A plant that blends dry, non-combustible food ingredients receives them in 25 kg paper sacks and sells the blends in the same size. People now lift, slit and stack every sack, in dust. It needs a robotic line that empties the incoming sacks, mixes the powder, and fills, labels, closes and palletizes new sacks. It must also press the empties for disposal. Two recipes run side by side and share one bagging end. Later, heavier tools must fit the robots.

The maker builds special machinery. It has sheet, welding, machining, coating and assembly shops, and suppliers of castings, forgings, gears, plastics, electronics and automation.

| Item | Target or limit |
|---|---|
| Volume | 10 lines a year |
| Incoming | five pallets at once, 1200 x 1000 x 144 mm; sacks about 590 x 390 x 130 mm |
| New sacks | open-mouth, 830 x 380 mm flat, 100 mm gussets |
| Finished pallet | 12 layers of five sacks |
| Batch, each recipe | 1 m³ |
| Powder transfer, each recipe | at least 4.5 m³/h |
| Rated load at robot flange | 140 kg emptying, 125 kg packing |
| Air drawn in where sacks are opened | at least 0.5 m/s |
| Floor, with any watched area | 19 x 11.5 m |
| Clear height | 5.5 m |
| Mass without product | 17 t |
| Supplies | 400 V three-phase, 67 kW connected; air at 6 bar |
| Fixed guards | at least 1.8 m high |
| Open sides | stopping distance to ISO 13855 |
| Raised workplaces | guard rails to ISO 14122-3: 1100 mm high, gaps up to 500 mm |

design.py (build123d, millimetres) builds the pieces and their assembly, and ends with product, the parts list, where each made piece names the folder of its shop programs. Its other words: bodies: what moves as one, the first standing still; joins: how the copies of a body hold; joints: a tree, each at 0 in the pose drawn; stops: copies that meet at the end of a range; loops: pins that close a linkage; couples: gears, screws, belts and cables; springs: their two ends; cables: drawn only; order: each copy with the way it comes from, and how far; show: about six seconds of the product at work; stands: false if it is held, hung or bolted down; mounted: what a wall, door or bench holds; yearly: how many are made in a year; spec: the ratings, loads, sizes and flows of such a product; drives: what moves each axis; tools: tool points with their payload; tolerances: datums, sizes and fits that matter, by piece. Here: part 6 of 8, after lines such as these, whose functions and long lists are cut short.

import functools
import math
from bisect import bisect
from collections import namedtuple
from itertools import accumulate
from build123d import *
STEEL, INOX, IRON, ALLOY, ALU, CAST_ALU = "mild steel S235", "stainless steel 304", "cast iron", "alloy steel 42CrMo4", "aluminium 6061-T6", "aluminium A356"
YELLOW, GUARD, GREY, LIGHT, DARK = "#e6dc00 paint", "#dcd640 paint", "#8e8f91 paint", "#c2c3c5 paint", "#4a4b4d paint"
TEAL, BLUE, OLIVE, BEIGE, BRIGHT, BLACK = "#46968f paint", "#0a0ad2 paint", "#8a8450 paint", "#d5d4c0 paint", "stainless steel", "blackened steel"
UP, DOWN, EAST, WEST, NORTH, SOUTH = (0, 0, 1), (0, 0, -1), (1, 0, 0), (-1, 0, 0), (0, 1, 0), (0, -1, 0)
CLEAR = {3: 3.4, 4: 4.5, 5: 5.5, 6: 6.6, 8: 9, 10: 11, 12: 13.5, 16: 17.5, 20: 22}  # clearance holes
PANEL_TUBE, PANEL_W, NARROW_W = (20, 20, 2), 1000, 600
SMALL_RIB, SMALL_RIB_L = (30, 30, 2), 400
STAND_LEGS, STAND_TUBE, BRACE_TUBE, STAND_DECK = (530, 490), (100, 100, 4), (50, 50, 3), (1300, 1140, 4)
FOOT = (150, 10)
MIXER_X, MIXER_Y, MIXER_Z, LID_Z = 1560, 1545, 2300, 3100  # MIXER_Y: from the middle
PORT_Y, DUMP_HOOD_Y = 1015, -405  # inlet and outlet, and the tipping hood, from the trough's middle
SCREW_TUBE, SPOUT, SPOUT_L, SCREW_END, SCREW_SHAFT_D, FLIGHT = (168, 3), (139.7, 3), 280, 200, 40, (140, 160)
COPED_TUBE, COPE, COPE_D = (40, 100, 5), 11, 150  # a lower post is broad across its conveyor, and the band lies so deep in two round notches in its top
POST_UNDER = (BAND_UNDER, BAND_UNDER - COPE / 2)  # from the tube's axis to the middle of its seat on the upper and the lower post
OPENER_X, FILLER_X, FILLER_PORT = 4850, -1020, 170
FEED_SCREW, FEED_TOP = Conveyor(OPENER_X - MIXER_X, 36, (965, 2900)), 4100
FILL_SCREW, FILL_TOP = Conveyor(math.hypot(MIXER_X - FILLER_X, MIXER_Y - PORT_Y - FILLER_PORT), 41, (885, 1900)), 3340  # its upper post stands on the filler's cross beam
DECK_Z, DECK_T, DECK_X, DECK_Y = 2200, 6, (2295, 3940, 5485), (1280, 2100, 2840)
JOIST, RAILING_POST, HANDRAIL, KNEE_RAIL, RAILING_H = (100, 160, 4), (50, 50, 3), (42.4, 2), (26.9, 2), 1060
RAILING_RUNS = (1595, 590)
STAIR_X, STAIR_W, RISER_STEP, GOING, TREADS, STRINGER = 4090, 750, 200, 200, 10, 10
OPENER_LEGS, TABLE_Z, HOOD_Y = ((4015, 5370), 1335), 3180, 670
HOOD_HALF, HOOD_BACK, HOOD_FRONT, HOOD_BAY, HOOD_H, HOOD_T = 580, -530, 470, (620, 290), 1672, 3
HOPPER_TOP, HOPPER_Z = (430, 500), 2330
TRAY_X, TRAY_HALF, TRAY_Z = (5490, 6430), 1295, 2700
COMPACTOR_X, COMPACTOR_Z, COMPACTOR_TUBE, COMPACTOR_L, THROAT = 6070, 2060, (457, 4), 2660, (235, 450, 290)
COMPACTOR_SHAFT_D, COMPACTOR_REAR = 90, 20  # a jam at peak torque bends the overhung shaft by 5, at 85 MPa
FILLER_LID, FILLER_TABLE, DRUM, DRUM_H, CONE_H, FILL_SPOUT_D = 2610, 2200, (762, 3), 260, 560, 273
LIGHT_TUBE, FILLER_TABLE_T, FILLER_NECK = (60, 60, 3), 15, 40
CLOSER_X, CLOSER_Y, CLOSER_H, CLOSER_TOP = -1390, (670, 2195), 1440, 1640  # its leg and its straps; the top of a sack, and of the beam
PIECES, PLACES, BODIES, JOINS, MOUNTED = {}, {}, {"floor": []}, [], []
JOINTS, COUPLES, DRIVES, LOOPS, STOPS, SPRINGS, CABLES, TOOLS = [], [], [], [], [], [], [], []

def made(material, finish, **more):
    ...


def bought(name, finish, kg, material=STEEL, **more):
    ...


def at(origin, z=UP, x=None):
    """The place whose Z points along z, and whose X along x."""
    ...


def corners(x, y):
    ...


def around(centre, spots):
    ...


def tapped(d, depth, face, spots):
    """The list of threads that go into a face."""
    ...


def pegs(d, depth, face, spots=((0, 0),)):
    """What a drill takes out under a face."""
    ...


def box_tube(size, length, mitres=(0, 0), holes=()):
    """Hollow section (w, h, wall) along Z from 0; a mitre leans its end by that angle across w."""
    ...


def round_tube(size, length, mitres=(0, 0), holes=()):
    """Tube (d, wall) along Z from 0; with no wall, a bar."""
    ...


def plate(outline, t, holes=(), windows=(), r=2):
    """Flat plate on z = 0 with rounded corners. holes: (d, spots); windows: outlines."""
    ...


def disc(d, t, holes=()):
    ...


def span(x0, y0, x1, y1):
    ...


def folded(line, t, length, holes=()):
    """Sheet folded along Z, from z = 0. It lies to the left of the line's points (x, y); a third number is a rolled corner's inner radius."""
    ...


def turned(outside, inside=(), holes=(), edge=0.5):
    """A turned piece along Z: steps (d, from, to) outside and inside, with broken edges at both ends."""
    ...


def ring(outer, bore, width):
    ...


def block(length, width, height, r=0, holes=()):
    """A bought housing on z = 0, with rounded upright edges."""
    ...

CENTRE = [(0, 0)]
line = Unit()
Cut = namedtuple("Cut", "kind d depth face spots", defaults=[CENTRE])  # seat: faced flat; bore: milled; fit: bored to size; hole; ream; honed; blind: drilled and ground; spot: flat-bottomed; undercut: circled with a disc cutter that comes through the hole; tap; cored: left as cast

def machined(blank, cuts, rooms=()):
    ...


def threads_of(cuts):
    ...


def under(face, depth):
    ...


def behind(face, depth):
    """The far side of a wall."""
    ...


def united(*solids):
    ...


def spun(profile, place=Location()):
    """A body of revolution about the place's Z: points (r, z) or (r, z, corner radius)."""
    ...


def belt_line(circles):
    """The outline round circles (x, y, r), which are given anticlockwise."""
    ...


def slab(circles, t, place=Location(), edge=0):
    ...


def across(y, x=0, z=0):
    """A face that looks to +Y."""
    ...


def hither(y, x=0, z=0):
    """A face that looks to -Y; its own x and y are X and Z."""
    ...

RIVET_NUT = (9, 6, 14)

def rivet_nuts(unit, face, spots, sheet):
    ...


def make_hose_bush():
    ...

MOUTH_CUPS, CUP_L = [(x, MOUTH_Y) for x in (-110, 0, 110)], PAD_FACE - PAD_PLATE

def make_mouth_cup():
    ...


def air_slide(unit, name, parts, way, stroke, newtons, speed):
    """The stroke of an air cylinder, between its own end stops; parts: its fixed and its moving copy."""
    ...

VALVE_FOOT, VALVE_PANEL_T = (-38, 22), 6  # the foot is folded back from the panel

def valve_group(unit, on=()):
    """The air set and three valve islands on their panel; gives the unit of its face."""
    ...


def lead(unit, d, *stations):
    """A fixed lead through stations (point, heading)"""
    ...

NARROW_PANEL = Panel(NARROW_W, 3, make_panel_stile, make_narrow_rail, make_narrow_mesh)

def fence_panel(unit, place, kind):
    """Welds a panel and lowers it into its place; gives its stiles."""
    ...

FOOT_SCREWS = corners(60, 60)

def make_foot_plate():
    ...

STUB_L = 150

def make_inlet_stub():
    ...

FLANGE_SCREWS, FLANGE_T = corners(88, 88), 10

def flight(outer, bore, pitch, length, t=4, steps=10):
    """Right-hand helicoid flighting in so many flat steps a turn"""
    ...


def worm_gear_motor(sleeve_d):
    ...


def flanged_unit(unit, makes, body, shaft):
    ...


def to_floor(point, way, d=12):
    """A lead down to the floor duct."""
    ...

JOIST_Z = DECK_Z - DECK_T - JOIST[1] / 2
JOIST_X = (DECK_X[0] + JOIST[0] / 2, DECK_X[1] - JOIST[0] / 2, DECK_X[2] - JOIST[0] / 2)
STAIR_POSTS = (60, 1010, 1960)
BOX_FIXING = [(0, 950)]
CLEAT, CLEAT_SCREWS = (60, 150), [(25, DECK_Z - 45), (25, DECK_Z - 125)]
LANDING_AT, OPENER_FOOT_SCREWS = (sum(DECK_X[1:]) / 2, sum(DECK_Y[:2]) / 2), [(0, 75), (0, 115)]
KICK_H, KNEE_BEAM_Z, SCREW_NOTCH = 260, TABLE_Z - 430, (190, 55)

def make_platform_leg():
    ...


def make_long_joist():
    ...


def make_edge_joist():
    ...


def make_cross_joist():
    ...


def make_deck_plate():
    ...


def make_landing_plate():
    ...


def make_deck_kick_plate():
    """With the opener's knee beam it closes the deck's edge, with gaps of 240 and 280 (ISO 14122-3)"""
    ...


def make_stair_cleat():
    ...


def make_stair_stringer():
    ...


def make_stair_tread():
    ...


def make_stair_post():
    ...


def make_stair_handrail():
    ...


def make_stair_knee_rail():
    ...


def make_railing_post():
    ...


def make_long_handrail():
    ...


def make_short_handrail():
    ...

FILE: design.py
@made(STEEL, YELLOW)
def make_long_knee_rail():
    return round_tube(KNEE_RAIL, RAILING_RUNS[0] / 2 - RAILING_POST[0])


@made(STEEL, YELLOW)
def make_short_knee_rail():
    return round_tube(KNEE_RAIL, RAILING_RUNS[1] - RAILING_POST[0])


@made(STEEL, YELLOW)
def make_long_toe_board():
    return plate(span(0, 0, RAILING_RUNS[0] / 2 - RAILING_POST[0], 150), 3)


@made(STEEL, YELLOW)
def make_short_toe_board():
    return plate(span(0, 0, RAILING_RUNS[1] - RAILING_POST[0], 150), 3)


@made(STEEL, GREY)
def make_gap_guard():
    return plate(span(-150, 0, 0, RAILING_H), 3)


OPERATOR_BOX = (640, 210, 1150)
BOX_SCREWS = [(s * RAILING_RUNS[1] / 2, 430) for s in (-1, 1)]
BOX_Z = BOX_FIXING[0][1] - BOX_SCREWS[0][1]


@bought("operator enclosure with touchscreen and stop button, 24 V 40 W", LIGHT, 42, threads=tapped(8, 20, hither(-OPERATOR_BOX[1] / 2), BOX_SCREWS))
def make_operator_box():
    front = across(OPERATOR_BOX[1] / 2, 0, 880)
    return united(block(*OPERATOR_BOX, 6, pegs(8, 20, hither(-OPERATOR_BOX[1] / 2), BOX_SCREWS)), front * block(280, 200, 8, 8), front * Pos(0, 200) * turned([(40, 0, 30)]))


def railing(unit, deck, long):
    """A run along X from the unit's origin."""
    bays, half = (2 if long else 1), RAILING_POST[0] / 2
    makes = (make_long_handrail, make_long_knee_rail, make_long_toe_board) if long else (make_short_handrail, make_short_knee_rail, make_short_toe_board)
    spots = [k * RAILING_RUNS[not long] / bays for k in range(bays + 1)]
    posts = [unit.put(make_railing_post, Pos(x, 0), deck[k % len(deck)]) for k, x in enumerate(spots)]
    for k, x in enumerate(spots[:-1]):
        unit.put(makes[2], hither(1.5, x + half, 10), posts[k:k + 2], travel=1100)
        unit.put(makes[1], at((x + half, 0, 560), EAST), posts[k:k + 2], travel=600)
    unit.put(makes[0], at((-half, 0, RAILING_H + HANDRAIL[0] / 2), EAST), posts)
    return posts


def stair(unit, joist):
    """A flight that falls along X from the unit's origin. It is welded in the works, and screwed to its cleats on site."""
    flight, slope = unit.aside(), RISER_STEP / GOING
    near = flight.put(make_stair_stringer, hither(-STAIR_W / 2))
    treads = [flight.put(make_stair_tread, hither(STAIR_W / 2, (k - 0.5) * GOING, DECK_Z - k * RISER_STEP), near) for k in range(TREADS, 0, -1)]
    for s, stringer in ((-1, near), (1, flight.put(make_stair_stringer, hither(STAIR_W / 2 + STRINGER), treads, NORTH))):
        y, down = s * (STAIR_W / 2 + STRINGER + 20), (GOING, 0, -RISER_STEP)
        MOUNTED.append(flight.put(make_foot_plate, Pos(TREADS * GOING - 60, s * (STAIR_W + STRINGER) / 2), stringer, DOWN))
        posts = [flight.put(make_stair_post, Pos(x, y, DECK_Z - 150 - slope * x), stringer) for x in STAIR_POSTS]
        flight.put(make_stair_knee_rail, at((20, y - s * (20 + KNEE_RAIL[0] / 2), DECK_Z + 540), down), posts)
        flight.put(make_stair_handrail, at((20, y, DECK_Z + RAILING_H + 10 - 20 * slope + HANDRAIL[0] / 2 * math.hypot(1, slope)), down), posts)
        unit.put(make_stair_cleat, hither(s * (STAIR_W - STRINGER) / 2 + STRINGER / 2), joist)
    unit.take(flight, EAST, 1200)
    for s in (-1, 1):
        unit.screws(8, 20, at((0, s * (STAIR_W / 2 - STRINGER), 0), (0, -s, 0)), [(x, s * z) for x, z in CLEAT_SCREWS])


def platform(unit):
    """Gives the deck plates, from front to back."""
    leg = lambda x, y: unit.put(make_platform_leg, Pos(x, y, FOOT[1]), unit.anchor(make_foot_plate, Pos(x, y)))
    rows = zip(JOIST_X, (make_long_joist, make_long_joist, make_edge_joist), (DECK_Y[2], DECK_Y[2], DECK_Y[1]), ((-2700, 0, 2700), (-1200, 1200), (-1200, 1200)))
    joists = [unit.put(make, at((x, -half, JOIST_Z), NORTH), [leg(x, y) for y in spots]) for x, make, half, spots in rows]
    cross = lambda k, y: unit.put(make_cross_joist, at((JOIST_X[k] + JOIST[0] / 2, y, JOIST_Z), EAST), joists[k:k + 2])
    for k in range(-2, 3):
        cross(0, k * (DECK_Y[2] - JOIST[0] / 2) / 2)
    decks = [unit.put(make_deck_plate, Pos(sum(DECK_X[:2]) / 2, k * DECK_Y[2] / 4, DECK_Z - DECK_T), joists[:2]) for k in (-3, -1, 1, 3)]
    landings, top, short = [], unit.moved(Pos(0, 0, DECK_Z)), RAILING_RUNS[1] / 2
    for s, deck in ((-1, decks[0]), (1, decks[3])):
        bearers = [cross(1, s * y) for y in (DECK_Y[0] + JOIST[0] / 2, DECK_Y[1] - JOIST[0] / 2)]
        landings.append(unit.put(make_landing_plate, at((LANDING_AT[0], s * LANDING_AT[1], DECK_Z - DECK_T * (s > 0)), (0, 0, s)), bearers))
        stair(unit.moved(Pos(STAIR_X + STAIR_W / 2, s * DECK_Y[1]) * Rot(0, 0, 90 * s)), bearers[1])
        posts = railing(top.moved(Pos(DECK_X[0] + 25, s * (DECK_Y[2] - 35))), [deck], True)
        top.put(make_gap_guard, hither(s * (DECK_Y[2] - 35), DECK_X[0]), posts[0])
        side = top.moved(Pos(DECK_X[1] - 25, s * (DECK_Y[1] + 25 + short) - short) * Rot(0, 0, 90))
        railing(side, [deck], False)
        side.put(make_operator_box, Pos(short, 25 + OPERATOR_BOX[1] / 2, BOX_Z))
        side.screws(8, 20, hither(25 - RAILING_POST[2], short, BOX_Z), BOX_SCREWS, 80)
        lead(side, 10, ((40, 40, BOX_Z), DOWN), ((40, 40, 6), DOWN))
        railing(top.moved(Pos(DECK_X[2] - 25 - 2 * short, s * (DECK_Y[1] - 25))), landings[-1:], False)
        side = top.moved(Pos(DECK_X[2] - 25, s * (DECK_Y[1] - 95 - short) + short) * Rot(0, 0, -90))
        posts = railing(side, landings[-1:], False)
        stiles = fence_panel(side, Pos(short - NARROW_W / 2, 25 + PANEL_TUBE[0] / 2, 20), NARROW_PANEL)
        JOINS.extend([a, b, "weld"] for a, b in zip(stiles, posts))
        # Beside the mixer a long and a short run stand post to post, with equal gaps to the rails at both ends
        edge, inner = top.moved(Pos(DECK_X[0] + 25, 0) * Rot(0, 0, 90 * s)), decks[1 if s < 0 else 2]
        first = (short + DECK_Y[2] - 35 - sum(RAILING_RUNS) - RAILING_POST[0]) / 2
        near = railing(edge.moved(Pos(first, 0)), [inner, inner, deck], True)
        far = railing(edge.moved(Pos(first + RAILING_RUNS[0] + RAILING_POST[0], 0)), [deck], False)
        JOINS.append([near[-1], far[0], "weld"])
    railing(top.moved(Pos(DECK_X[0] + 25, -short) * Rot(0, 0, 90)), decks[1:3], False)
    top.put(make_deck_kick_plate, at((DECK_X[1] - 10, 0, 0), EAST), decks[1:3])
    return decks


# ---------------------------------------------------------------- sack openers
def facet_place(points):
    """Where a flat plate through these points lies; it is thick toward the side from which they run anticlockwise."""
    a, b, c = map(Vector, points[:3])
    return at(a, (b - a).cross(c - b), b - a)


def facet(points, t=3):
    plane = Plane(facet_place(points))
    return plate([tuple(plane.to_local_coords(Vector(p)))[:2] for p in points], t)


def mirrored(place, t=3):
    """The place of the same plate, turned over, on the other side of y = 0."""
    plane, flip = Plane(place * Pos(0, 0, t)), lambda v: Vector(v.X, -v.Y, v.Z)
    return at(flip(plane.origin), -flip(plane.z_dir), flip(plane.x_dir))


def funnel(top, z1, bottom, z0, t=3):
    """The four sides between two level rectangles: -Y, +X, +Y, -X. Each stands on z0 with its outer edge."""
    sides = []
    for k in range(4):
        a, b, c, d = (Vector(*outline[j % 4], z) for outline, j, z in ((bottom, k, z0), (bottom, k + 1, z0), (top, k + 1, z1), (top, k, z1)))
        share = t * abs((b - a).cross(c - b).normalized().Z) / (z1 - z0)
        sides.append([a + (d - a) * share, b + (c - b) * share, c, d])
    return sides


HOPPER_SIDES = funnel(around((OPENER_X, HOOD_Y), corners(*HOPPER_TOP)), TABLE_Z, around((OPENER_X, MIXER_Y - PORT_Y), corners(75, 75)), HOPPER_Z)
OPENER_SPAN = OPENER_LEGS[0][1] - OPENER_LEGS[0][0] - STAND_TUBE[0]
GLAZING_GAP, LEAF_PIVOT, LEAF_POST, LEAF_SWING = 170, (480, 545), 22, 70  # the glazed front is a pair of driven doors

LEAF_H, LEAF_POST_Z = HOOD_H - GLAZING_GAP - 4, 120
LEAF_T, LEAF_STRIP, LEAF_SCREWS = 4, (5, 25), [(0, LEAF_H / 2 + z) for z in range(-700, 701, 200)]  # a flat bar clamps the leaf to its post
ACTUATOR_SCREWS = [(x, z) for x in (305, 440) for z in (45, 125)]
HATCH, HATCH_SCREWS = span(-340, 300, 160, 920), [(-318, 560), (138, 560)]
WING_X = HOOD_FRONT - 130
FILTER, CARTRIDGE, CARTRIDGE_PITCH = (1010, 480, 340), (325, 520), 335  # the fan draws 0.6 m/s through the open doorway of 1.64 m2
FILTER_Z, FILTER_LEAD, FILTER_OUTLET, FILTER_SCREWS = 1100, 200, 280, corners(480, 200) + corners(160, 200)
GRID_SCREWS = corners(HOPPER_TOP[0] + 25, 300)


@made(STEEL, GREY)
def make_short_leg():
    return box_tube(STAND_TUBE, TABLE_Z - DECK_Z - FOOT[1])


@made(STEEL, GREY)
def make_opener_foot():
    return plate(span(-58, -55, 58, 135), FOOT[1], [(CLEAR[8], OPENER_FOOT_SCREWS)], r=5)


@made(STEEL, GREY)
def make_opener_cross_beam():
    return box_tube(STAND_TUBE, OPENER_SPAN)


@made(STEEL, GREY)
def make_opener_long_beam():
    return box_tube(STAND_TUBE, 2 * OPENER_LEGS[1] - STAND_TUBE[0])


@made(STEEL, GUARD)
def make_opener_kick_plate():
    return plate(span(0, 0, OPENER_SPAN, KICK_H), 3)


@made(INOX, BRIGHT)
def make_opener_table():
    windows = [around((OPENER_X, s * HOOD_Y), corners(HOPPER_TOP[0] - 10, HOPPER_TOP[1] - 10)) for s in (-1, 1)]
    return plate(span(OPENER_LEGS[0][0] - 25, -OPENER_LEGS[1] - 50, TRAY_X[0], OPENER_LEGS[1] + 50), 4, [(RIVET_NUT[0], around((OPENER_X, s * HOOD_Y), GRID_SCREWS)) for s in (-1, 1)], windows)


@made(INOX, BRIGHT)
def make_hopper_inner_side():
    return facet(HOPPER_SIDES[0])


@made(INOX, BRIGHT)
def make_hopper_front():
    """The back is the same plate."""
    return facet(HOPPER_SIDES[1])


@made(INOX, BRIGHT)
def make_hopper_outer_side():
    return facet(HOPPER_SIDES[2])


@made(INOX, BRIGHT)
def make_hopper_floor():
    return plate(corners(90, 90), 4, [(SPOUT[0] - 6, CENTRE)])


@made(INOX, BRIGHT)
def make_safety_grid():
    return plate(corners(HOPPER_TOP[0] + 40, HOPPER_TOP[1] + 15), 6, [(CLEAR[6], GRID_SCREWS)], [span(x, y + 10, x + 400, y + 60) for x in (-410, 10) for y in range(-490, 490, 70)])


BLADE, BLADE_BEVEL, BLADE_SCREWS = (700, 110, 4), 20, [(x, 30) for x in (60, 350, 640)]


@made(INOX, BRIGHT, threads=tapped(8, 8, Pos(0, 0, 8), BLADE_SCREWS))
def make_blade_holder():
    return plate(span(0, 0, BLADE[0], 60), 8, [(8, BLADE_SCREWS)])


@made("stainless steel 420", BRIGHT)
def make_sack_blade():
    length, height, t = BLADE
    with BuildPart() as blade:
        with BuildSketch(Plane.YZ):
            Polygon((0, 0), (height, 0), (height - t / math.tan(math.radians(BLADE_BEVEL)), t), (0, t), align=None)
        extrude(amount=length)
        add(pegs(CLEAR[8], t, Pos(0, 0, t), BLADE_SCREWS), mode=Mode.SUBTRACT)
    return blade.part


HOOD_SHOULDER = [(HOOD_BACK, 0), (HOOD_BACK, HOOD_H - 110), (HOOD_BACK + 140, HOOD_H)]


@made(INOX, BRIGHT)
def make_hood_side():
    return plate([(HOOD_FRONT, 0), (HOOD_FRONT, HOOD_H), *HOOD_SHOULDER[::-1]], HOOD_T, [(CLEAR[8], ACTUATOR_SCREWS), (RIVET_NUT[0], HATCH_SCREWS)], [span(-290, 340, 110, 820)], 6)


@made(INOX, BRIGHT)
def make_hood_back():
    seat = at((HOOD_BACK, FILTER_Z, HOOD_HALF), EAST, UP)
    return folded(HOOD_SHOULDER, HOOD_T, 2 * HOOD_HALF, pegs(CLEAR[8], HOOD_T, seat, FILTER_SCREWS) + pegs(FILTER_OUTLET, HOOD_T, seat) + pegs(14, HOOD_T, seat, [(0, FILTER_LEAD)]))


@made(INOX, BEIGE)
def make_hood_roof():
    half = [(HOOD_BACK + 142, HOOD_HALF), (HOOD_FRONT + 25, HOOD_HALF), HOOD_BAY]
    return plate(half + [(x, -y) for x, y in half[::-1]], HOOD_T, [(10.4, [(LEAF_PIVOT[0], k * LEAF_PIVOT[1]) for k in (-1, 1)])])


@made("PC", "#252b38 plastic")
def make_door_leaf():
    x, y = HOOD_BAY[0] - LEAF_PIVOT[0], HOOD_BAY[1] - LEAF_PIVOT[1]
    return folded([(LEAF_POST / 2, 26), (LEAF_POST / 2, -40, 40), (x, y, 40), (x, 3 - LEAF_PIVOT[1])], LEAF_T, LEAF_H, pegs(8, LEAF_T, at((LEAF_POST / 2 + LEAF_T, 0, 0), EAST), LEAF_SCREWS))


@made(INOX, BRIGHT)
def make_door_strip():
    return block(*LEAF_STRIP, LEAF_H, holes=pegs(CLEAR[6], LEAF_STRIP[0], at((LEAF_STRIP[0] / 2, 0, 0), EAST), LEAF_SCREWS))


LEAF_SEAT, LEAF_POST_L = at((LEAF_POST / 2, 0, GLAZING_GAP - LEAF_POST_Z), EAST), GLAZING_GAP + LEAF_H - LEAF_POST_Z
DOOR_POST, DOOR_PIN_CUTS = (LEAF_POST, LEAF_POST, LEAF_POST_L), [Cut("ream", 8, 10, Pos(0, 0, LEAF_POST_L))]


@made(INOX, BRIGHT, threads=tapped(6, LEAF_POST, LEAF_SEAT, LEAF_SCREWS))
def make_door_post():
    return machined(block(*DOOR_POST, holes=pegs(6, LEAF_POST, LEAF_SEAT, LEAF_SCREWS)), DOOR_PIN_CUTS)


@bought("flanged dry bush 8x10x5", "bronze", 0.002, "phosphor bronze")
def make_door_bush():
    return turned([(10, -4, 0), (15, 0, 1)], [(8.2, -4, 1)], edge=0)


DOOR_ACTUATOR = "pneumatic rotary actuator, 6 bar, 40 Nm, square socket 22, with 24 V valve and end switches"
ACTUATOR_FACE = hither(LEAF_PIVOT[1] + HOOD_T - HOOD_HALF, -LEAF_PIVOT[0])
ACTUATOR_W = -2 * ACTUATOR_FACE.position.Y


@bought(DOOR_ACTUATOR, DARK, 3.6, ALU, threads=tapped(8, ACTUATOR_W, ACTUATOR_FACE, ACTUATOR_SCREWS))
def make_door_actuator():
    return machined(Pos(-80, 0, 20) * block(230, ACTUATOR_W, 130, 6), [Cut("hole", 8, ACTUATOR_W, ACTUATOR_FACE, ACTUATOR_SCREWS), Cut("bore", 44.1, 120.1, Pos(0, 0, 150))])


@bought(DOOR_ACTUATOR, "steel", 0.9)
def make_door_actuator_pinion():
    return turned([(44, 30, 160)], holes=[Pos(0, 0, LEAF_POST_Z) * block(LEAF_POST + 0.3, LEAF_POST + 0.3, 50)])


def hood_door(hood, k, roof, name):
    """One leaf on its post, which stands in the actuator's socket and turns in a bush in the roof."""
    pivot = Pos(LEAF_PIVOT[0], k * LEAF_PIVOT[1])
    hood.put(make_door_bush, pivot * Pos(0, 0, HOOD_H + HOOD_T), roof, how="glue")
    door = hood.aside(pivot, name)
    actuator = [door.add(make_door_actuator, body="floor"), door.add(make_door_actuator_pinion)]
    door.step(actuator)
    door.dowels(8, 16, Pos(0, 0, GLAZING_GAP + LEAF_H), CENTRE, door.put(make_door_post, Pos(0, 0, LEAF_POST_Z)))
    door.put(make_door_leaf, Pos(0, 0, GLAZING_GAP + LEAF_H / 2) * Rot(90 - 90 * k, 0, 0) * Pos(0, 0, -LEAF_H / 2), way=EAST)
    door.put(make_door_strip, Pos(LEAF_POST / 2 + LEAF_T + LEAF_STRIP[0] / 2, 0, GLAZING_GAP), way=EAST)
    door.screws(6, 20, Pos(LEAF_T + LEAF_STRIP[0], 0, LEAF_POST_Z) * LEAF_SEAT, LEAF_SCREWS)
    hood.take(door, DOWN)
    hood.screws(8, 20, at((0, k * HOOD_HALF, 0), (0, k, 0)), [(x, -k * z) for x, z in ACTUATOR_SCREWS])
    door.hinge(name, "floor", name, (0, 0, LEAF_POST_Z), (0, 0, k), range=[0, LEAF_SWING])
    DRIVES.append({"joint": name, "by": actuator, "rated": 40, "peak": 40, "speed": 120, "brake": False})
    lead(hood.moved(pivot), 8, ((-195, 0, 85), WEST), ((-780, 0, 85), WEST), ((-880, 0, 200), UP), ((-880, 0, FILTER_Z - 50), UP), ((-880, k * (FILTER[0] / 2 - LEAF_PIVOT[1]), FILTER_Z), (0, -k, 0)))


@made(INOX, BRIGHT)
def make_hood_hatch():
    (x0, y0), _, (x1, y1), _ = HATCH
    return machined(slab([(x0 + 20, y0 + 20, 20), (x1 - 20, y0 + 20, 20), (x1 - 170, y1 - 170, 170), (x0 + 170, y1 - 170, 170)], HOOD_T), [Cut("hole", CLEAR[6], HOOD_T, Pos(0, 0, HOOD_T), HATCH_SCREWS)])


@made(INOX, BRIGHT)
def make_small_rib_tube():
    return box_tube(SMALL_RIB, SMALL_RIB_L)


@made(INOX, BRIGHT)
def make_hood_wing():
    return plate([(0, 0), (150, 0), (150, 20), (370, 20), (370, 1300), (0, 1300)], 4, [(16, around((-WING_X, 0), ACTUATOR_SCREWS[2:]))])


@bought("dust filter with three cartridges of 15 m2, pulse tank and fan, 3600 m3/h, 400 V 4 kW", GREY, 95, threads=tapped(8, 20, Rot(180, 0, 0), FILTER_SCREWS))
def make_dust_filter():
    cartridges = pegs(*CARTRIDGE, across(10 - FILTER[1] / 2, 0, FILTER[2] / 2), [(k * CARTRIDGE_PITCH, 0) for k in (-1, 0, 1)])
    return united(block(*FILTER, 6, pegs(8, 20, Rot(180, 0, 0), FILTER_SCREWS)), *cartridges)


def openers(unit):
    (x0, x1), y, half = *OPENER_LEGS, STAND_TUBE[0] / 2
    frame = unit.aside()
    table = frame.put(make_opener_table, Pos(0, 0, TABLE_Z))
    for s in (-1, 1):
        makes = (make_hopper_inner_side, make_hopper_front, make_hopper_outer_side, make_hopper_front)
        on_side = lambda k, side: facet_place(HOPPER_SIDES[k]) if side > 0 else mirrored(facet_place(HOPPER_SIDES[k]))
        places = [on_side(k, s) for k in range(3)] + [Pos(2 * OPENER_X, 0) * Rot(0, 0, 180) * on_side(1, -s)]
        sides = [frame.put(make, place, table, DOWN) for make, place in zip(makes, places)]
        JOINS.extend([sides[k], sides[k - 1], "weld"] for k in range(4))
        port = frame.moved(at((OPENER_X, s * (MIXER_Y - PORT_Y), HOPPER_Z), DOWN))
        port.put(make_inlet_stub, Pos(0, 0, 4), port.put(make_hopper_floor, on=sides))
    beams = [frame.put(make_opener_long_beam, at((x, half - y, TABLE_Z - half), NORTH), table, DOWN) for x in (x0, x1)]
    deck_legs, feet = [], [Pos(x, s * y, DECK_Z) * Rot(0, 0, 90 - 90 * s) for s in (-1, 1) for x in (x0, x1)]
    for s, places in ((-1, feet[:2]), (1, feet[2:])):
        legs = [frame.put(make_short_leg, under(place, -FOOT[1]), beam, DOWN) for place, beam in zip(places, beams)]
        deck_legs.append(legs[0])
        for place, leg in zip(places, legs):
            frame.put(make_opener_foot, place, leg, DOWN)
        for z in (TABLE_Z - half, KNEE_BEAM_Z):
            frame.put(make_opener_cross_beam, at((x0 + half, s * y, z), EAST), legs, (0, s, 0))
        frame.put(make_opener_kick_plate, hither(s * y, x0 + half, DECK_Z + 10), legs, (0, s, 0))
    frame.put(make_opener_long_beam, at((x0, half - y, KNEE_BEAM_Z), NORTH), deck_legs, WEST)
    unit.take(frame)
    for place in feet:
        unit.screws(8, 20, under(place, -FOOT[1]), OPENER_FOOT_SCREWS)
    for s in (-1, 1):
        hood = unit.aside(Pos(OPENER_X, s * HOOD_Y, TABLE_Z + 4))
        wall = lambda y: hither(y + HOOD_T / 2)
        back = hood.put(make_hood_back, hither(HOOD_HALF))
        sides = [hood.put(make_hood_side, wall(k * (HOOD_HALF - HOOD_T / 2)), [back, table], (0, k, 0)) for k in (s, -s)]
        roof = hood.put(make_hood_roof, Pos(0, 0, HOOD_H), sides)
        seat = at((HOOD_BACK, 0, FILTER_Z), EAST)
        hood.put(make_dust_filter, seat, way=EAST, travel=1100)
        hood.screws(8, 20, behind(seat, HOOD_T), FILTER_SCREWS)
        hood.put(make_hose_bush, at((HOOD_BACK, 0, FILTER_Z - FILTER_LEAD), WEST), back, WEST, "press")
        lead(hood, 10, ((HOOD_BACK, 0, FILTER_Z - FILTER_LEAD), WEST), ((HOOD_BACK - 60, 0, FILTER_Z - FILTER_LEAD - 70), DOWN), ((HOOD_BACK - 20, 0, 6), DOWN))
        for k, sheet in zip((s, -s), sides):
            outside, spots = at((0, k * HOOD_HALF, 0), (0, k, 0)), [(x, -k * z) for x, z in HATCH_SCREWS]
            rivet_nuts(hood, outside, spots, sheet)
            hatch = hood.put(make_hood_hatch, wall(k * (HOOD_HALF + HOOD_T / 2)), way=(0, k, 0))
            for z in (440, 680) * (k == s):
                hood.put(make_small_rib_tube, at((HATCH[0][0] + 50, k * (HOOD_HALF + HOOD_T + 15), z), EAST), hatch, (0, k, 0))
            hood.screws(6, 20, under(outside, -HOOD_T), spots)
        for k in (-1, 1):
            hood_door(hood, k, roof, f"opener door {s + (k + 5) // 2}")
        spacers = [hood.put(make_small_rib_tube, Pos(HOOD_FRONT - 30, s * (HOOD_HALF + SMALL_RIB[0] / 2), z), sides[0], (0, s, 0)) for z in (190, 890)]
        hood.put(make_hood_wing, hither(s * (HOOD_HALF + SMALL_RIB[0] + 2) + 2, WING_X), [table, *spacers], (0, s, 0))
        top = unit.moved(Pos(OPENER_X, s * HOOD_Y, TABLE_Z + 4))
        rivet_nuts(top, Location(), GRID_SCREWS, table)
        grid, knife = top.put(make_safety_grid), top.moved(hither(0, -BLADE[0] / 2, 6))
        top.screws(6, 20, Pos(0, 0, 6), GRID_SCREWS)
        knife.put(make_blade_holder, Pos(0, 0, -8), grid, NORTH)
        knife.put(make_sack_blade, way=NORTH)
        knife.screws(8, 20, Pos(0, 0, BLADE[2]), BLADE_SCREWS)
        unit.take(hood, UP, 1800)


# ---------------------------------------------------------------- tray and compactor
THROAT_Z = COMPACTOR_Z + THROAT[2]
# The back is one slope from the openers' table to the throat; a facet blends it into each end.
TRAY_BLEND, TRAY_PORT_Z = 110, 2630


def tray_slope(y, z):
    return Vector(TRAY_X[0] + (COMPACTOR_X - THROAT[0] - TRAY_X[0]) * (TABLE_Z - z) / (TABLE_Z - THROAT_Z - 4), y, z)


TRAY_SIDES = funnel(span(tray_slope(0, TRAY_Z).X, -TRAY_HALF, TRAY_X[1], TRAY_HALF), TRAY_Z, around((COMPACTOR_X, 0), corners(*THROAT[:2])), THROAT_Z + 4)
TRAY_PEAK, TRAY_KNEE = tray_slope(-TRAY_HALF, TABLE_Z), tray_slope(-TRAY_HALF, TRAY_Z) + (TRAY_BLEND, 0, 0)
TRAY_END, TRAY_CHEEK, TRAY_CORNER = [*TRAY_SIDES[0][:3], TRAY_KNEE], [TRAY_KNEE, TRAY_SIDES[0][2], TRAY_PEAK], [TRAY_KNEE, TRAY_PEAK, TRAY_SIDES[0][0]]
TRAY_BACK = [*TRAY_SIDES[3][:2], TRAY_PEAK, tray_slope(TRAY_HALF, TABLE_Z)]
TRAY_PORT = Pos(Plane(facet_place(TRAY_BACK)).to_local_coords(tray_slope(0, TRAY_PORT_Z)) + (0, 0, 3))  # for the dust extraction
COMPACTOR_LEG, FLAP_HALF, FLAP_TOP = (80, 80, 4), 360, 380


@made(INOX, BRIGHT)
def make_tray_end():
    return facet(TRAY_END)


@made(INOX, BRIGHT)
def make_tray_front():
    return facet(TRAY_SIDES[1])


@made(INOX, BRIGHT)
def make_tray_back():
    return machined(facet(TRAY_BACK), [Cut("hole", SPOUT[0] - 6, 3, TRAY_PORT)])


@made(INOX, BRIGHT)
def make_tray_corner():
    return facet(TRAY_CORNER)


@made(INOX, BRIGHT)
def make_tray_cheek():
    return facet(TRAY_CHEEK)


@made(INOX, BRIGHT)
def make_throat_flange():
    return plate(corners(THROAT[0] + 90, THROAT[1] + 50), 4, windows=[corners(THROAT[0] - 5, THROAT[1] - 5)])


@made(INOX, BRIGHT)
def make_compactor_trough():
    r = THROAT[0] + 4
    return folded([(-r, THROAT[2]), (-r, -r, r - 8), (r, -r, r - 8), (r, THROAT[2])], 4, 2 * THROAT[1])


def compactor_wall(t, holes):
    return plate(span(-THROAT[0] - 30, -THROAT[0] - 30, THROAT[0] + 30, THROAT[2]), t, holes, r=10)


@made(INOX, BRIGHT)
def make_compactor_front_wall():
    return compactor_wall(FLANGE_T, [(COMPACTOR_TUBE[0] - 10, CENTRE)])


@made(INOX, BRIGHT, threads=tapped(10, COMPACTOR_REAR, Pos(0, 0, COMPACTOR_REAR), FLANGE_SCREWS))
def make_compactor_rear_wall():
    return compactor_wall(COMPACTOR_REAR, [(10, FLANGE_SCREWS), (COMPACTOR_SHAFT_D + 4, CENTRE)])


@made(INOX, BRIGHT)
def make_compactor_leg():
    return box_tube(COMPACTOR_LEG, THROAT_Z - FOOT[1])


@made(INOX, BRIGHT)
def make_compactor_brace():
    return box_tube(COMPACTOR_LEG, 2 * THROAT[1] - 2 * COMPACTOR_LEG[0])


@made(INOX, BRIGHT)
def make_compactor_tie():
    return box_tube(COMPACTOR_LEG, 2 * THROAT[0] + 8)


@made(INOX, BRIGHT)
def make_compactor_tube():
    return round_tube(COMPACTOR_TUBE, COMPACTOR_L)


@made(INOX, BRIGHT)
def make_compactor_ring():
    """One half, which is laid on the tube from the side."""
    with BuildPart() as half:
        add(disc(COMPACTOR_TUBE[0] + 90, 15, [(COMPACTOR_TUBE[0] + 0.4, CENTRE)]))
        split(bisect_by=Plane.ZX.offset(1))
    return half.part


def shield(t, top):
    return slab([(FLAP_HALF - 10, top - 10, 10), (10 - FLAP_HALF, top - 10, 10), (0, -20, FLAP_HALF)], t)


@made(INOX, BRIGHT)
def make_compactor_mouth():
    return machined(shield(6, FLAP_TOP + 70), [Cut("hole", COMPACTOR_TUBE[0] - 10, 6, Pos(0, 0, 6))])


@made(INOX, LIGHT)
def make_compactor_flap():
    return united(shield(4, FLAP_TOP - 20))


@made(INOX, BRIGHT)
def make_mouth_ear():
    return plate([(0, 0), (FLAP_TOP + 70, 0), (FLAP_TOP + 70, -170)], 4)


HINGE = "weld-on torque hinge 300 long, adjustable from 0 to 35 Nm"  # set tight on the tipping doors, free on the flap


@bought(HINGE, BRIGHT, 0.9, INOX)
def make_hinge_pin():
    return united(turned([(24, -150, -100), (12, -100, 100), (24, 100, 150)]), *(Pos(-9, 30, z) * block(6, 60, 50) for z in (-150, 100)))


@bought(HINGE, BRIGHT, 1.1, INOX)
def make_hinge_leaf():
    return machined(united(turned([(22, -99.8, 99.8)]), Pos(-5, -35, -99) * block(6, 70, 198)), [Cut("bore", 12.1, 200, Pos(0, 0, 100))])


COMPACTOR_DRIVE = "flanged helical worm gear motor 400 V 2.2 kW 25 rpm with thrust bearing, hollow shaft 90 with shrink disc"


@bought(COMPACTOR_DRIVE, GREY, 55, IRON)
def make_compactor_gear_motor():
    return worm_gear_motor(COMPACTOR_SHAFT_D + 20)


@bought(COMPACTOR_DRIVE, BLACK, 2.2)
def make_compactor_drive_sleeve():
    return ring(COMPACTOR_SHAFT_D + 20, COMPACTOR_SHAFT_D, 170)


@made(INOX, BRIGHT)
def make_compactor_shaft():
    return round_tube((COMPACTOR_SHAFT_D, 0), 1300)


@bought("helicoid flighting 420 x 90, pitch 300, 1.05 m", BRIGHT, 24, INOX)
def make_compactor_flight():
    return flight(420, COMPACTOR_SHAFT_D, 300, 1050, 6, 24)


def compactor(unit):
    x, y, half = THROAT[0] + 4 + COMPACTOR_LEG[0] / 2, THROAT[1] - COMPACTOR_LEG[0] / 2, COMPACTOR_LEG[0] / 2
    frame = unit.moved(Pos(COMPACTOR_X, 0))
    legs = [frame.put(make_compactor_leg, Pos(*spot, FOOT[1]), frame.anchor(make_foot_plate, Pos(*spot))) for spot in corners(x, y)]
    for s, ends, sides in ((-1, legs[:2], legs[::3]), (1, legs[2:], legs[1:3])):
        frame.put(make_compactor_tie, at((half - x, s * y, 630), EAST), ends, (0, s, 0))
        frame.put(make_compactor_brace, at((s * x, half - y, 1670), NORTH), sides, travel=800)
    body = frame.aside(hither(0, 0, COMPACTOR_Z))
    trough = body.put(make_compactor_trough, Pos(0, 0, -THROAT[1]), legs)
    rear, front = body.moved(Rot(0, 180, 0) * Pos(0, 0, THROAT[1])), body.moved(Pos(0, 0, THROAT[1]))
    rear.put(make_compactor_rear_wall, on=trough)
    tube = front.put(make_compactor_tube, Pos(0, 0, FLANGE_T), front.put(make_compactor_front_wall, on=trough))
    for z in (650, 1660):
        for turn in (0, 180):
            front.moved(Rot(0, 0, turn)).put(make_compactor_ring, Pos(0, 0, z), tube, NORTH)
    end = front.moved(Pos(0, 0, FLANGE_T + COMPACTOR_L))
    mouth = end.put(make_compactor_mouth, on=tube)
    for s in (10 - FLAP_HALF, FLAP_HALF - 14):
        end.put(make_mouth_ear, at((s, 0, 0), EAST), mouth, DOWN)
    auger = body.aside(Pos(0, 0, -THROAT[1]), "compactor")
    shaft = auger.put(make_compactor_shaft, Pos(0, 0, -170 - COMPACTOR_REAR))
    auger.put(make_compactor_flight, Pos(0, 0, 20), shaft, travel=1200)
    body.take(auger, UP, 3900)
    motor = flanged_unit(rear.moved(Pos(0, 0, COMPACTOR_REAR) * Rot(0, 0, 180)), (make_compactor_gear_motor, make_compactor_drive_sleeve), "compactor", shaft)
    knuckle = at((0, FLAP_TOP, 18), WEST, UP)
    pin, leaf = end.add(make_hinge_pin, knuckle), end.add(make_hinge_leaf, knuckle, "flap")
    end.step([pin, leaf])
    JOINS.append([pin, mouth, "weld"])
    hung = end.moved(body="flap")
    flap = hung.put(make_compactor_flap, Pos(0, 0, 6), leaf, SOUTH, travel=900)  # it only keeps dust in: the plug of sacks is compacted against its own friction in the long tube
    hung.put(make_small_rib_tube, across(-120, 0, 25), flap)
    hung.put(make_small_rib_tube, hither(-130, 0, 25), flap)
    frame.take(body, UP, 700)
    body.hinge("compactor", "floor", "compactor", axis=DOWN)  # this way round the flight pushes toward the tube
    end.hinge("flap", "floor", "flap", knuckle.position, WEST, range=[0, 80], holds_by="load")
    STOPS.append({"joint": "flap", "at": 0, "between": [flap, mouth]})
    DRIVES.append({"joint": "compactor", "by": motor, "rated": 750, "peak": 1400, "speed": 150, "brake": False})
    to_floor(rear.point((-40, -430, 125 + COMPACTOR_REAR)), DOWN)
    flange = frame.put(make_throat_flange, Pos(0, 0, THROAT_Z), legs)
    both = lambda points: (facet_place(points), mirrored(facet_place(points)))
    tray = unit.aside()
    ends = [tray.put(make_tray_end, place, flange) for place in both(TRAY_END)]
    tray.put(make_tray_front, facet_place(TRAY_SIDES[1]), [*ends, flange], EAST)
    back = tray.put(make_tray_back, facet_place(TRAY_BACK), flange, WEST)
    tray.moved(facet_place(TRAY_BACK) * TRAY_PORT).put(make_inlet_stub, on=back, travel=600)
    for s, end, corner, cheek in zip((-1, 1), ends, both(TRAY_CORNER), both(TRAY_CHEEK)):
        blend = tray.put(make_tray_corner, corner, [back, end], (-1, s, 0), travel=600)
        tray.put(make_tray_cheek, cheek, [blend, end], (0, s, 0), travel=100)
    unit.take(tray, UP, 1200)


# ---------------------------------------------------------------- filler: the origin is on its axis
FILLER_LEGS, CONE_TOP = [(400, -380), (820, -840), (820, 840), (400, 380)], FILLER_LID - 4 - DRUM_H
CONE_LINE, CONE_FILLET = [(100, 0), (FILL_SPOUT_D / 2 + 8, 0), (DRUM[0] / 2 - 3, CONE_H)], 6


HEAVY_TUBE, FILLER_FRONT, FILLER_RAIL_Z, KNEE_BRACE = (80, 80, 4), -380, 1480, 400
FRAME_UNDER, FRAME_INSIDE = FILLER_TABLE - HEAVY_TUBE[1], FILLER_LEGS[2][1] - HEAVY_TUBE[0] / 2


@made(INOX, BRIGHT)
def make_filler_leg():
    return box_tube(HEAVY_TUBE, FRAME_UNDER - FOOT[1])


@made(INOX, BRIGHT)
def make_filler_cross_beam():
    return box_tube(HEAVY_TUBE, 2 * (FRAME_INSIDE + HEAVY_TUBE[0]))


@made(INOX, BRIGHT)
def make_filler_arm():
    return box_tube(HEAVY_TUBE, FILLER_LEGS[1][0] - HEAVY_TUBE[0] / 2 - FILLER_FRONT)


@made(INOX, BRIGHT)
def make_filler_brace():
    return box_tube(BRACE_TUBE, KNEE_BRACE * math.sqrt(2), (-45, 45))


@made(INOX, BRIGHT)
def make_filler_table():
    (r0, _), (r1, _) = CONE_LINE[1:]
    seat = r0 + (r1 - r0) * (FILLER_TABLE + FILLER_TABLE_T - CONE_TOP + CONE_H) / CONE_H + 2 * math.hypot(1, (r1 - r0) / CONE_H)
    return plate(corners(-FILLER_FRONT, 400), FILLER_TABLE_T, [(2 * seat + 0.1, CENTRE)], r=10)


@made(INOX, BRIGHT)
def make_filler_cone():
    (r0, _), (r1, _), (r2, _) = CONE_LINE
    lean = math.atan2(r2 - r1, CONE_H)
    return united(spun([(r0, 0), (r1, 0, CONE_FILLET), (r2, CONE_H), (r2 + 2 * math.cos(lean), CONE_H - 2 * math.sin(lean)), (r1 + 2 * math.tan(math.pi / 4 - lean / 2), -2, CONE_FILLET + 2), (r0, -2)]))


@made(INOX, BRIGHT)
def make_filler_drum():
    return round_tube(DRUM, DRUM_H)


@made(INOX, BRIGHT)
def make_filler_lid():
    return disc(DRUM[0] + 30, 4, [(SPOUT[0] - 6, [(0, -FILLER_PORT), (0, FILLER_PORT), (190, -200)])])


DOSING_HEAD = "net-weighing dosing head with valve, dipping spout on a pneumatic cylinder of 150 stroke, vacuum ejector and load cell, 24 V, 6 bar, weld neck 273"
# The spout dips 100 into the mouth while the cups hold both its walls; its cone enters with 35 to spare on each side
DOSER_L, DIP, DIP_D, DIP_TIP, DIP_WALL, DIP_PISTON = 400, 150, 150, (120, 40), 3, (190, 20)
DIP_TOP = 2 * DIP_PISTON[1] + DIP - DOSER_L
# Its rubber cuff goes into the sack's mouth, which two jaws wedge against it all round; the air leaves through the head's vent
DIP_OUT, CUFF, CUFF_LEAD, CUFF_H = 90, (92, 110, 40), 20, 26  # cuff: radius in the middle, place and radius of its ends


def cuff_outline(grow=0, shorten=0):
    middle, y, end = CUFF
    return [(0, 0, middle + grow), (0, y - shorten, end + grow), (0, 0, middle + grow), (0, shorten - y, end + grow)]


@bought(DOSING_HEAD, DARK, 42, INOX)
def make_dosing_head():
    floor, feed = DIP_PISTON[1] - DOSER_L, DIP_D / 2 - DIP_WALL - 1
    case = turned([(220, -DOSER_L, -270), (400, -270, -230), (300, -230, -150), (380, -150, -110), (330, -110, -20), (FILL_SPOUT_D, -20, FILLER_NECK)], [(DIP_D + 0.2, -DOSER_L, floor), (DIP_PISTON[0] + 0.2, floor, DIP_TOP)], edge=2)
    funnel = spun([(0, FILLER_NECK), (100, FILLER_NECK), (100, 0), (feed - DIP_WALL, -120), (feed - DIP_WALL, -DOSER_L), (0, -DOSER_L)])
    return machined(united(case, *pegs(2 * feed, DIP, Pos(0, 0, DIP_TOP))), [], [funnel])


@bought(DOSING_HEAD, BRIGHT, 3, INOX)
def make_dipping_spout():
    r, tip, knee, piston = DIP_D / 2, DIP_TIP[0] / 2, DIP_TIP[1] - DOSER_L - DIP_OUT, DIP_PISTON[0] / 2
    return united(spun([(tip, knee - DIP_TIP[1]), (r, knee), (r, DIP_TOP - DIP_PISTON[1]), (piston, DIP_TOP - DIP_PISTON[1]), (piston, DIP_TOP), (r - DIP_WALL, DIP_TOP), (r - DIP_WALL, knee), (tip - DIP_WALL, knee - DIP_TIP[1])]))


@bought("rubber bag cuff for a 150 spout", "black rubber", 0.8, "rubber EPDM")
def make_spout_cuff():
    with BuildPart() as cuff:
        extrude(belt_line(cuff_outline()), CUFF_H, dir=UP)
        add(Solid.make_loft([Pos(0, 0, -CUFF_LEAD) * belt_line(cuff_outline(-14, 24)).outer_wire(), belt_line(cuff_outline()).outer_wire()], True))
        add(pegs(DIP_D - 1, CUFF_H + CUFF_LEAD, Pos(0, 0, CUFF_H)), mode=Mode.SUBTRACT)
    return cuff.part


# One size of guided cylinder works the bag jaws, the sack retainer and the label pad. It is screwed behind a plate, and its head passes a window.
GUIDED_CYLINDER = "guided air cylinder 32 x 160, 6 bar, with 24 V valve and end switches"
RAM_BODY, RAM_STROKE, RAM_HEAD, RAM_HEAD_Z, RAM_PLATE, RAM_PISTON = (110, 44, 210), 160, (70, 24, 30), 8, 6, (64, 24, 14)
RAM_SCREWS, RAM_WINDOW, RAM_RODS, RAM_HEAD_SCREWS = corners(47, 14), corners(38, 15), [(-22, 0), (22, 0)], ([(-26, 0), (26, 0)], [(-13, 0), (13, 0)])
RAM_FRONT, RAM_SIDE, RAM_BACK = Pos(0, 0, RAM_HEAD_Z + RAM_HEAD[2]), across(RAM_HEAD[1] / 2, 0, RAM_HEAD_Z + RAM_HEAD[2] / 2), 10 - RAM_BODY[2]
RAM_CUTS, RAM_HEAD_CUTS = [Cut("tap", 6, 16, Location(), RAM_SCREWS)], [Cut("tap", 6, 17, face, spots) for face, spots in zip((RAM_FRONT, RAM_SIDE), RAM_HEAD_SCREWS)] + [Cut("tap", 8, 13, RAM_FRONT)]


@bought(GUIDED_CYLINDER, DARK, 1.9, ALU, threads=threads_of(RAM_CUTS))
def make_guided_cylinder():
    width, depth, t = RAM_PISTON
    return machined(block(*RAM_BODY, 5).translate((0, 0, -RAM_BODY[2])), [*RAM_CUTS, Cut("bore", 16.1, 40, Location(), RAM_RODS)], [Pos(0, 0, RAM_BACK) * block(width + 0.1, depth + 0.1, t + RAM_STROKE)])


@bought(GUIDED_CYLINDER, "steel", 0.9, threads=threads_of(RAM_HEAD_CUTS))
def make_guided_cylinder_ram():
    rods = pegs(16, RAM_HEAD_Z - RAM_BACK, Pos(0, 0, RAM_HEAD_Z), RAM_RODS)
    return machined(united(Pos(0, 0, RAM_BACK) * block(*RAM_PISTON), *rods, Pos(0, 0, RAM_HEAD_Z) * block(*RAM_HEAD, 3)), RAM_HEAD_CUTS)


def ram_plate(outline, r=8):
    """The plate that carries a guided cylinder, round its axis."""
    return machined(plate(outline, RAM_PLATE, [(CLEAR[6], RAM_SCREWS)], r=r), [], [plate(RAM_WINDOW, RAM_PLATE, r=3)])


def guided_cylinder(unit, name):
    """Gives the unit of its ram, which goes out along Z."""
    parts = [unit.add(make_guided_cylinder), unit.add(make_guided_cylinder_ram, body=name)]
    unit.step(parts, DOWN, 60)
    unit.screws(6, 20, Pos(0, 0, RAM_PLATE), RAM_SCREWS)
    air_slide(unit, name, parts, UP, RAM_STROKE, 480, 600)
    return unit.moved(body=name)


BAG_JAW_T, BAG_JAW_Z, BAG_JAW_HALF, BAG_JAW_GAP = 12, 1159, 115, 46
BAG_JAW_Y = FILLER_LEGS[3][1] + HEAVY_TUBE[0] / 2 + RAM_PLATE


@made(ALU, "aluminium")
def make_bag_jaw():
    """Its origin lies on the spout's axis when it is shut; the paper fills the 0.2 between it and the cuff"""
    screws = BAG_JAW_Y - RAM_STROKE - RAM_SIDE.position.Z
    side = [(BAG_JAW_HALF, BAG_JAW_GAP), (BAG_JAW_HALF, 90), (40, 190), (40, screws + 12)]
    return machined(plate(side + [(-x, y) for x, y in side[::-1]], BAG_JAW_T, [(CLEAR[6], around((0, screws), RAM_HEAD_SCREWS[1]))], r=6), [], [slab(cuff_outline(0.2), BAG_JAW_T)])


@made(INOX, BRIGHT)
def make_filler_side():
    rear, foot, neck, chin = FILLER_LEGS[0][0] + HEAVY_TUBE[0] / 2, 20 - BAG_JAW_Z, 130, -32
    with BuildPart() as side:
        add(ram_plate([(-200, chin), (neck, chin), (neck, foot), (rear, foot), (rear, 380), (-200, 380)], 0))
        fillet(side.edges().filter_by(Axis.Z).sort_by_distance((neck, chin))[0], 150)
    return side.part


# Three fixed cups under the spout take the far side of a sack's mouth, which opens to 190 as the arm draws back; it would be taut at 210
COUNTER_X, COUNTER_Z, COUNTER_BAR = 95, 1060, (50, 8)
COUNTER_FACE, COUNTER_CUPS = at((COUNTER_X + CUP_L, 0, COUNTER_BAR[0] / 2), WEST), [(x, 0) for x, _ in MOUTH_CUPS]


@made(INOX, BRIGHT, threads=tapped(8, COUNTER_BAR[1], COUNTER_FACE, COUNTER_CUPS))
def make_cup_bracket():
    (x, y), half = FILLER_LEGS[3], HEAVY_TUBE[0] / 2
    side = [(x + half, y - half), (COUNTER_X + CUP_L, y - half)]
    return folded(side + [(x, -y) for x, y in side[::-1]], COUNTER_BAR[1], COUNTER_BAR[0], pegs(8, COUNTER_BAR[1], COUNTER_FACE, COUNTER_CUPS))


TERMINAL_SCREWS, UNIT_SCREWS = [(-50, 0), (50, 0)], corners(60, 60)
UNIT_THREADS = tapped(8, 15, Rot(180, 0, 0), UNIT_SCREWS)


def bolted_unit(*solids):
    return machined(united(*solids), [Cut("tap", 8, 15, Rot(180, 0, 0), UNIT_SCREWS)])


@made(INOX, BRIGHT)
def make_filler_cheek():
    return plate(span(-250, -330, 250, 330 - HEAVY_TUBE[1]), 4, [(CLEAR[6], around((-150, 0), TERMINAL_SCREWS))])


@bought("weighing terminal 24 V 15 W", "white plastic", 2.5, "ABS", threads=tapped(6, 18, Rot(180, 0, 0), TERMINAL_SCREWS))
def make_weighing_terminal():
    return block(170, 280, 70, 10, pegs(6, 18, Rot(180, 0, 0), TERMINAL_SCREWS))


ENCLOSURE, PLATE_CUTS = (470, 580, 270), [Cut("tap", 10, 23, Rot(180, 0, 0), FOOT_SCREWS)]


@bought("control enclosure with filter fan, 24 V 60 W", "#e4e4e2 paint", 20, threads=threads_of(PLATE_CUTS))
def make_control_enclosure():
    width, height, depth = ENCLOSURE
    door = Pos(0, 0, depth) * block(width - 20, height - 20, 12, 6)
    return machined(united(block(*ENCLOSURE, 6), door, *pegs(24, 10, Pos(width / 2 - 40, 0, depth + 22)), Pos(20, 195, -100) * block(220, 190, 100, 8)), PLATE_CUTS)


def enclosure(unit, on):
    """Filler and bag marker each have one, on a plate that is welded across a tube."""
    unit.put(make_foot_plate, on=on, travel=100)
    unit.put(make_control_enclosure, Pos(0, 0, FOOT[1]))
    unit.screws(10, 30, Rot(180, 0, 0), FOOT_SCREWS)


BLOWER_AT = (20, -760)

@bought("dust extractor on a skid: side channel blower 400 V 1.1 kW with cartridge filter", "#66676a paint", 41)
def make_dust_extractor():
    skid = [Pos(0, y) * block(620, 60, 50) for y in (-190, 190)] + [Pos(0, 0, 50) * block(620, 440, 12, 20), Pos(130, -40, 62) * block(170, 200, 70)]
    fins = [(176 - 16 * (k % 2), z, z + 15) for k, z in enumerate(range(-165, 0, 15))]
    blower = across(40, 130, 215) * turned([(150, -230, -165), *fins, (220, 0, 30), (300, 30, 120), (200, 120, 140)], edge=6)
    cartridge = Pos(-165, 0, 62) * turned([(250, 0, 230), (270, 230, 255), (240, 255, 280), (56, 280, 330)], edge=4)
    return united(*skid, blower, cartridge, *pegs(70, 260, across(100, 130, 96), [(-115, 0), (115, 0)]))


def post_height(conveyor, band, top, floor):
    slope = math.radians(conveyor.slope)
    return top - conveyor.bands[band] * math.tan(slope) - POST_UNDER[band] * math.cos(slope) - floor


def prop_post(conveyor, top, floor):
    """A post whose mitred top carries a conveyor's upper band."""
    return box_tube(BRACE_TUBE, post_height(conveyor, 0, top, floor), (0, -conveyor.slope))


def coped_post(conveyor, top):
    """The sawn tube of a lower post, and the notches in its broad walls."""
    (w, _, wall), slope, height = COPED_TUBE, math.radians(conveyor.slope), post_height(conveyor, 1, top, FOOT[1])
    half = COPE / 2 / math.cos(slope)
    faces = [at((side * w / 2, 0, height - half - edge * math.tan(slope) + COPE_D / 2), (side, 0, 0)) for side, edge in ((1, w / 2), (-1, wall - w / 2))]
    return box_tube(COPED_TUBE, height + half, (0, -conveyor.slope)), [Cut("bore", COPE_D, wall + 0.5, face) for face in faces]


@made(STEEL, GREY)
def make_feed_screw_post():
    return prop_post(FEED_SCREW, FEED_TOP, DECK_Z)


@made(STEEL, GREY)
def make_feed_screw_lower_post():
    return machined(*coped_post(FEED_SCREW, FEED_TOP))


@made(STEEL, GREY)
def make_fill_screw_post():
    return prop_post(FILL_SCREW, FILL_TOP, FILLER_TABLE)


@made(STEEL, GREY)
def make_fill_screw_lower_post():
    return machined(*coped_post(FILL_SCREW, FILL_TOP))


def filler_frame(unit):
    """Gives its legs, its upper cross beam, and the two arms under the table."""
    (x, y), half = FILLER_LEGS[2], HEAVY_TUBE[0] / 2
    legs = [unit.put(make_filler_leg, Pos(*spot, FOOT[1]), unit.anchor(make_foot_plate, Pos(*spot))) for spot in FILLER_LEGS]
    unit.put(make_filler_cross_beam, at((x - 2 * half, -y - half, FILLER_RAIL_Z), NORTH), legs[1:3])
    beam = unit.put(make_filler_cross_beam, at((x, -y - half, FRAME_UNDER + half), NORTH), legs[1:3])
    for s, leg in zip((-1, 1), legs[1:3]):
        unit.put(make_filler_brace, at((x, s * FRAME_INSIDE, FRAME_UNDER - KNEE_BRACE), (0, -s, 1), (0, -s, -1)), [leg, beam], WEST)
    unit.put(make_filler_cheek, at((x - half - 4, 250 - y, FILLER_RAIL_Z + half + 330), EAST), legs[1], WEST)
    along = lambda k: at((FILLER_FRONT, FILLER_LEGS[k][1], FRAME_UNDER + half), EAST)
    fittings = unit.aside()
    arm = fittings.put(make_filler_arm, along(2), beam)
    enclosure(fittings.moved(hither(FRAME_INSIDE, -10, FRAME_UNDER + half)), arm)
    valve_group(fittings.moved(Pos(560, FRAME_INSIDE - VALVE_FOOT[0], FRAME_UNDER - 137)), arm)
    unit.take(fittings, NORTH, 600)
    lead(unit, 6, ((225, FRAME_INSIDE - 60, FRAME_UNDER + 60), EAST), ((330, FRAME_INSIDE - 22, FRAME_UNDER + 63), EAST))
    to_floor(unit.point((0, FRAME_INSIDE - 100, FRAME_UNDER + half - ENCLOSURE[1] / 2)), DOWN, 8)
    return legs, beam, [unit.put(make_filler_arm, along(k), [beam, legs[k]]) for k in (0, 3)]


def filler(unit):
    """Gives the column that also carries the closer, and the beam that carries the fill screws."""
    legs, beam, arms = filler_frame(unit)
    table = unit.put(make_filler_table, Pos(0, 0, FILLER_TABLE), arms)
    cone = unit.put(make_filler_cone, Pos(0, 0, CONE_TOP - CONE_H), table, travel=600)
    lid = unit.put(make_filler_lid, Pos(0, 0, FILLER_LID - 4), unit.put(make_filler_drum, Pos(0, 0, CONE_TOP), cone))
    unit.put(make_inlet_stub, Pos(190, -200, FILLER_LID), lid)
    for y in (-FILLER_PORT, FILLER_PORT):
        unit.put(make_inlet_stub, Pos(0, y, FILLER_LID + STUB_L), unit.put(make_inlet_stub, Pos(0, y, FILLER_LID), lid))
    neck = Pos(0, 0, CONE_TOP - CONE_H - FILLER_NECK - 2)
    doser = [unit.add(make_dosing_head, neck), unit.add(make_dipping_spout, neck, "spout")]
    unit.step(doser, DOWN)
    JOINS.append([doser[0], cone, "weld"])
    unit.moved(body="spout").put(make_spout_cuff, under(neck, DOSER_L + DIP_OUT - DIP_TIP[1] - CUFF_LEAD), doser[1], DOWN, "press")
    air_slide(unit.moved(under(neck, -DIP_TOP)), "spout", doser, DOWN, DIP, 300, 500)
    bracket = unit.moved(Pos(0, 0, COUNTER_Z - COUNTER_BAR[0] / 2))
    bracket.put(make_cup_bracket, on=legs[::3], way=WEST)
    bracket.screw_in([make_mouth_cup] * 3, COUNTER_FACE, COUNTER_CUPS)
    for y, _ in COUNTER_CUPS:
        lead(unit, 6, ((COUNTER_X + CUP_L + 10, y, COUNTER_Z), EAST), ((280, y / 10, COUNTER_Z + 200), UP), ((neck * Pos(190, y / 10, -130)).position, WEST))
    for y, arm in zip((-380, 384), arms):
        unit.put(make_filler_cheek, hither(y, -120, FILLER_TABLE - 330), arm, WEST, travel=600)
    unit.put(make_filler_side, hither(RAM_PLATE - BAG_JAW_Y, 0, BAG_JAW_Z), legs[0], SOUTH)
    unit.put(make_filler_side, hither(BAG_JAW_Y, 0, BAG_JAW_Z), legs[3], NORTH)
    for number, s in ((1, -1), (2, 1)):
        seat = unit.moved(at((0, s * BAG_JAW_Y, BAG_JAW_Z), (0, -s, 0), (s, 0, 0)))
        ram = guided_cylinder(seat, f"bag jaw {number}")
        ram.moved(across(RAM_HEAD[1] / 2, 0, BAG_JAW_Y - RAM_STROKE)).put(make_bag_jaw, way=[(0, 0, 20), (-700 * s, 0, 0)])
        ram.screws(6, 20, under(RAM_SIDE, -BAG_JAW_T), RAM_HEAD_SCREWS[1])
        to_floor(seat.point((s * RAM_BODY[0] / 2, 0, -30)), EAST, 6)
    skid = unit.moved(Pos(*BLOWER_AT))
    skid.anchor(make_dust_extractor)
    lead(skid, 40, ((-165, 0, 392), UP), ((100, 200, 520), (1, 1, 0)), ((500, 330, 700), UP), ((500, 480, 1450), UP), ((neck * Pos(190 - BLOWER_AT[0], -BLOWER_AT[1], -130)).position, WEST))
    lead(skid, 8, ((218, -70, 215), EAST), ((350, -70, 90), DOWN), ((350, -70, 6), DOWN))
    seat = hither(-384, -270, FILLER_TABLE - 330)
    unit.put(make_weighing_terminal, seat, way=SOUTH)
    unit.screws(6, 20, behind(seat, 4), TERMINAL_SCREWS)
    glands = [(seat * Pos(x, -140, 35)).position for x in (0, 60)]
    lead(unit, 8, ((neck * Pos(-190, 0, -130)).position, WEST), (glands[0] - (0, 0, 225), SOUTH), (glands[0] - (0, 25, 150), UP), (glands[0], UP))
    to_floor(unit.point(glands[1]), DOWN, 8)
    return legs[1], beam


# ---------------------------------------------------------------- closer, magazine, bag marker and cabinets
CLOSER_L = CLOSER_TOP - FOOT[1] - LIGHT_TUBE[0]  # of its leg and its beam
# A sack's mouth runs along the lane, between the guides and the belts, under the guide arms and through the throat of the sewing head.
# The leg stands 320 from the lane: a filled sack hangs 250 deep, and could not be over 305.
LANE_X, GUIDE_ARMS, BAG_GUIDE_Y = -350, (1320, 2150), (1080, 2230)
GUIDE_ARM_Z = CLOSER_TOP - LIGHT_TUBE[1] - BRACE_TUBE[1] / 2
BELT_Y, BELT_Z, BELT_L, BELT_R, BELT_W, BELT_GAP = 2290, 1345, 1000, 40, 30, 0.4  # the sprung belts pinch the mouth
INFEED_R, INFEED_H, INFEED_SCREW_Z, STRAP_T = 34, 66, 48, 10
STRAP = (-16, GUIDE_ARM_Z - BRACE_TUBE[1] / 2 - BELT_Z - INFEED_SCREW_Z)  # its ends, from its hole
INFEED_CUTS = [Cut("tap", 8, 14, at((side * INFEED_R, -BELT_Y, INFEED_SCREW_Z), (side, 0, 0)), [(y, 0) for y in GUIDE_ARMS]) for side in (-1, 1)]
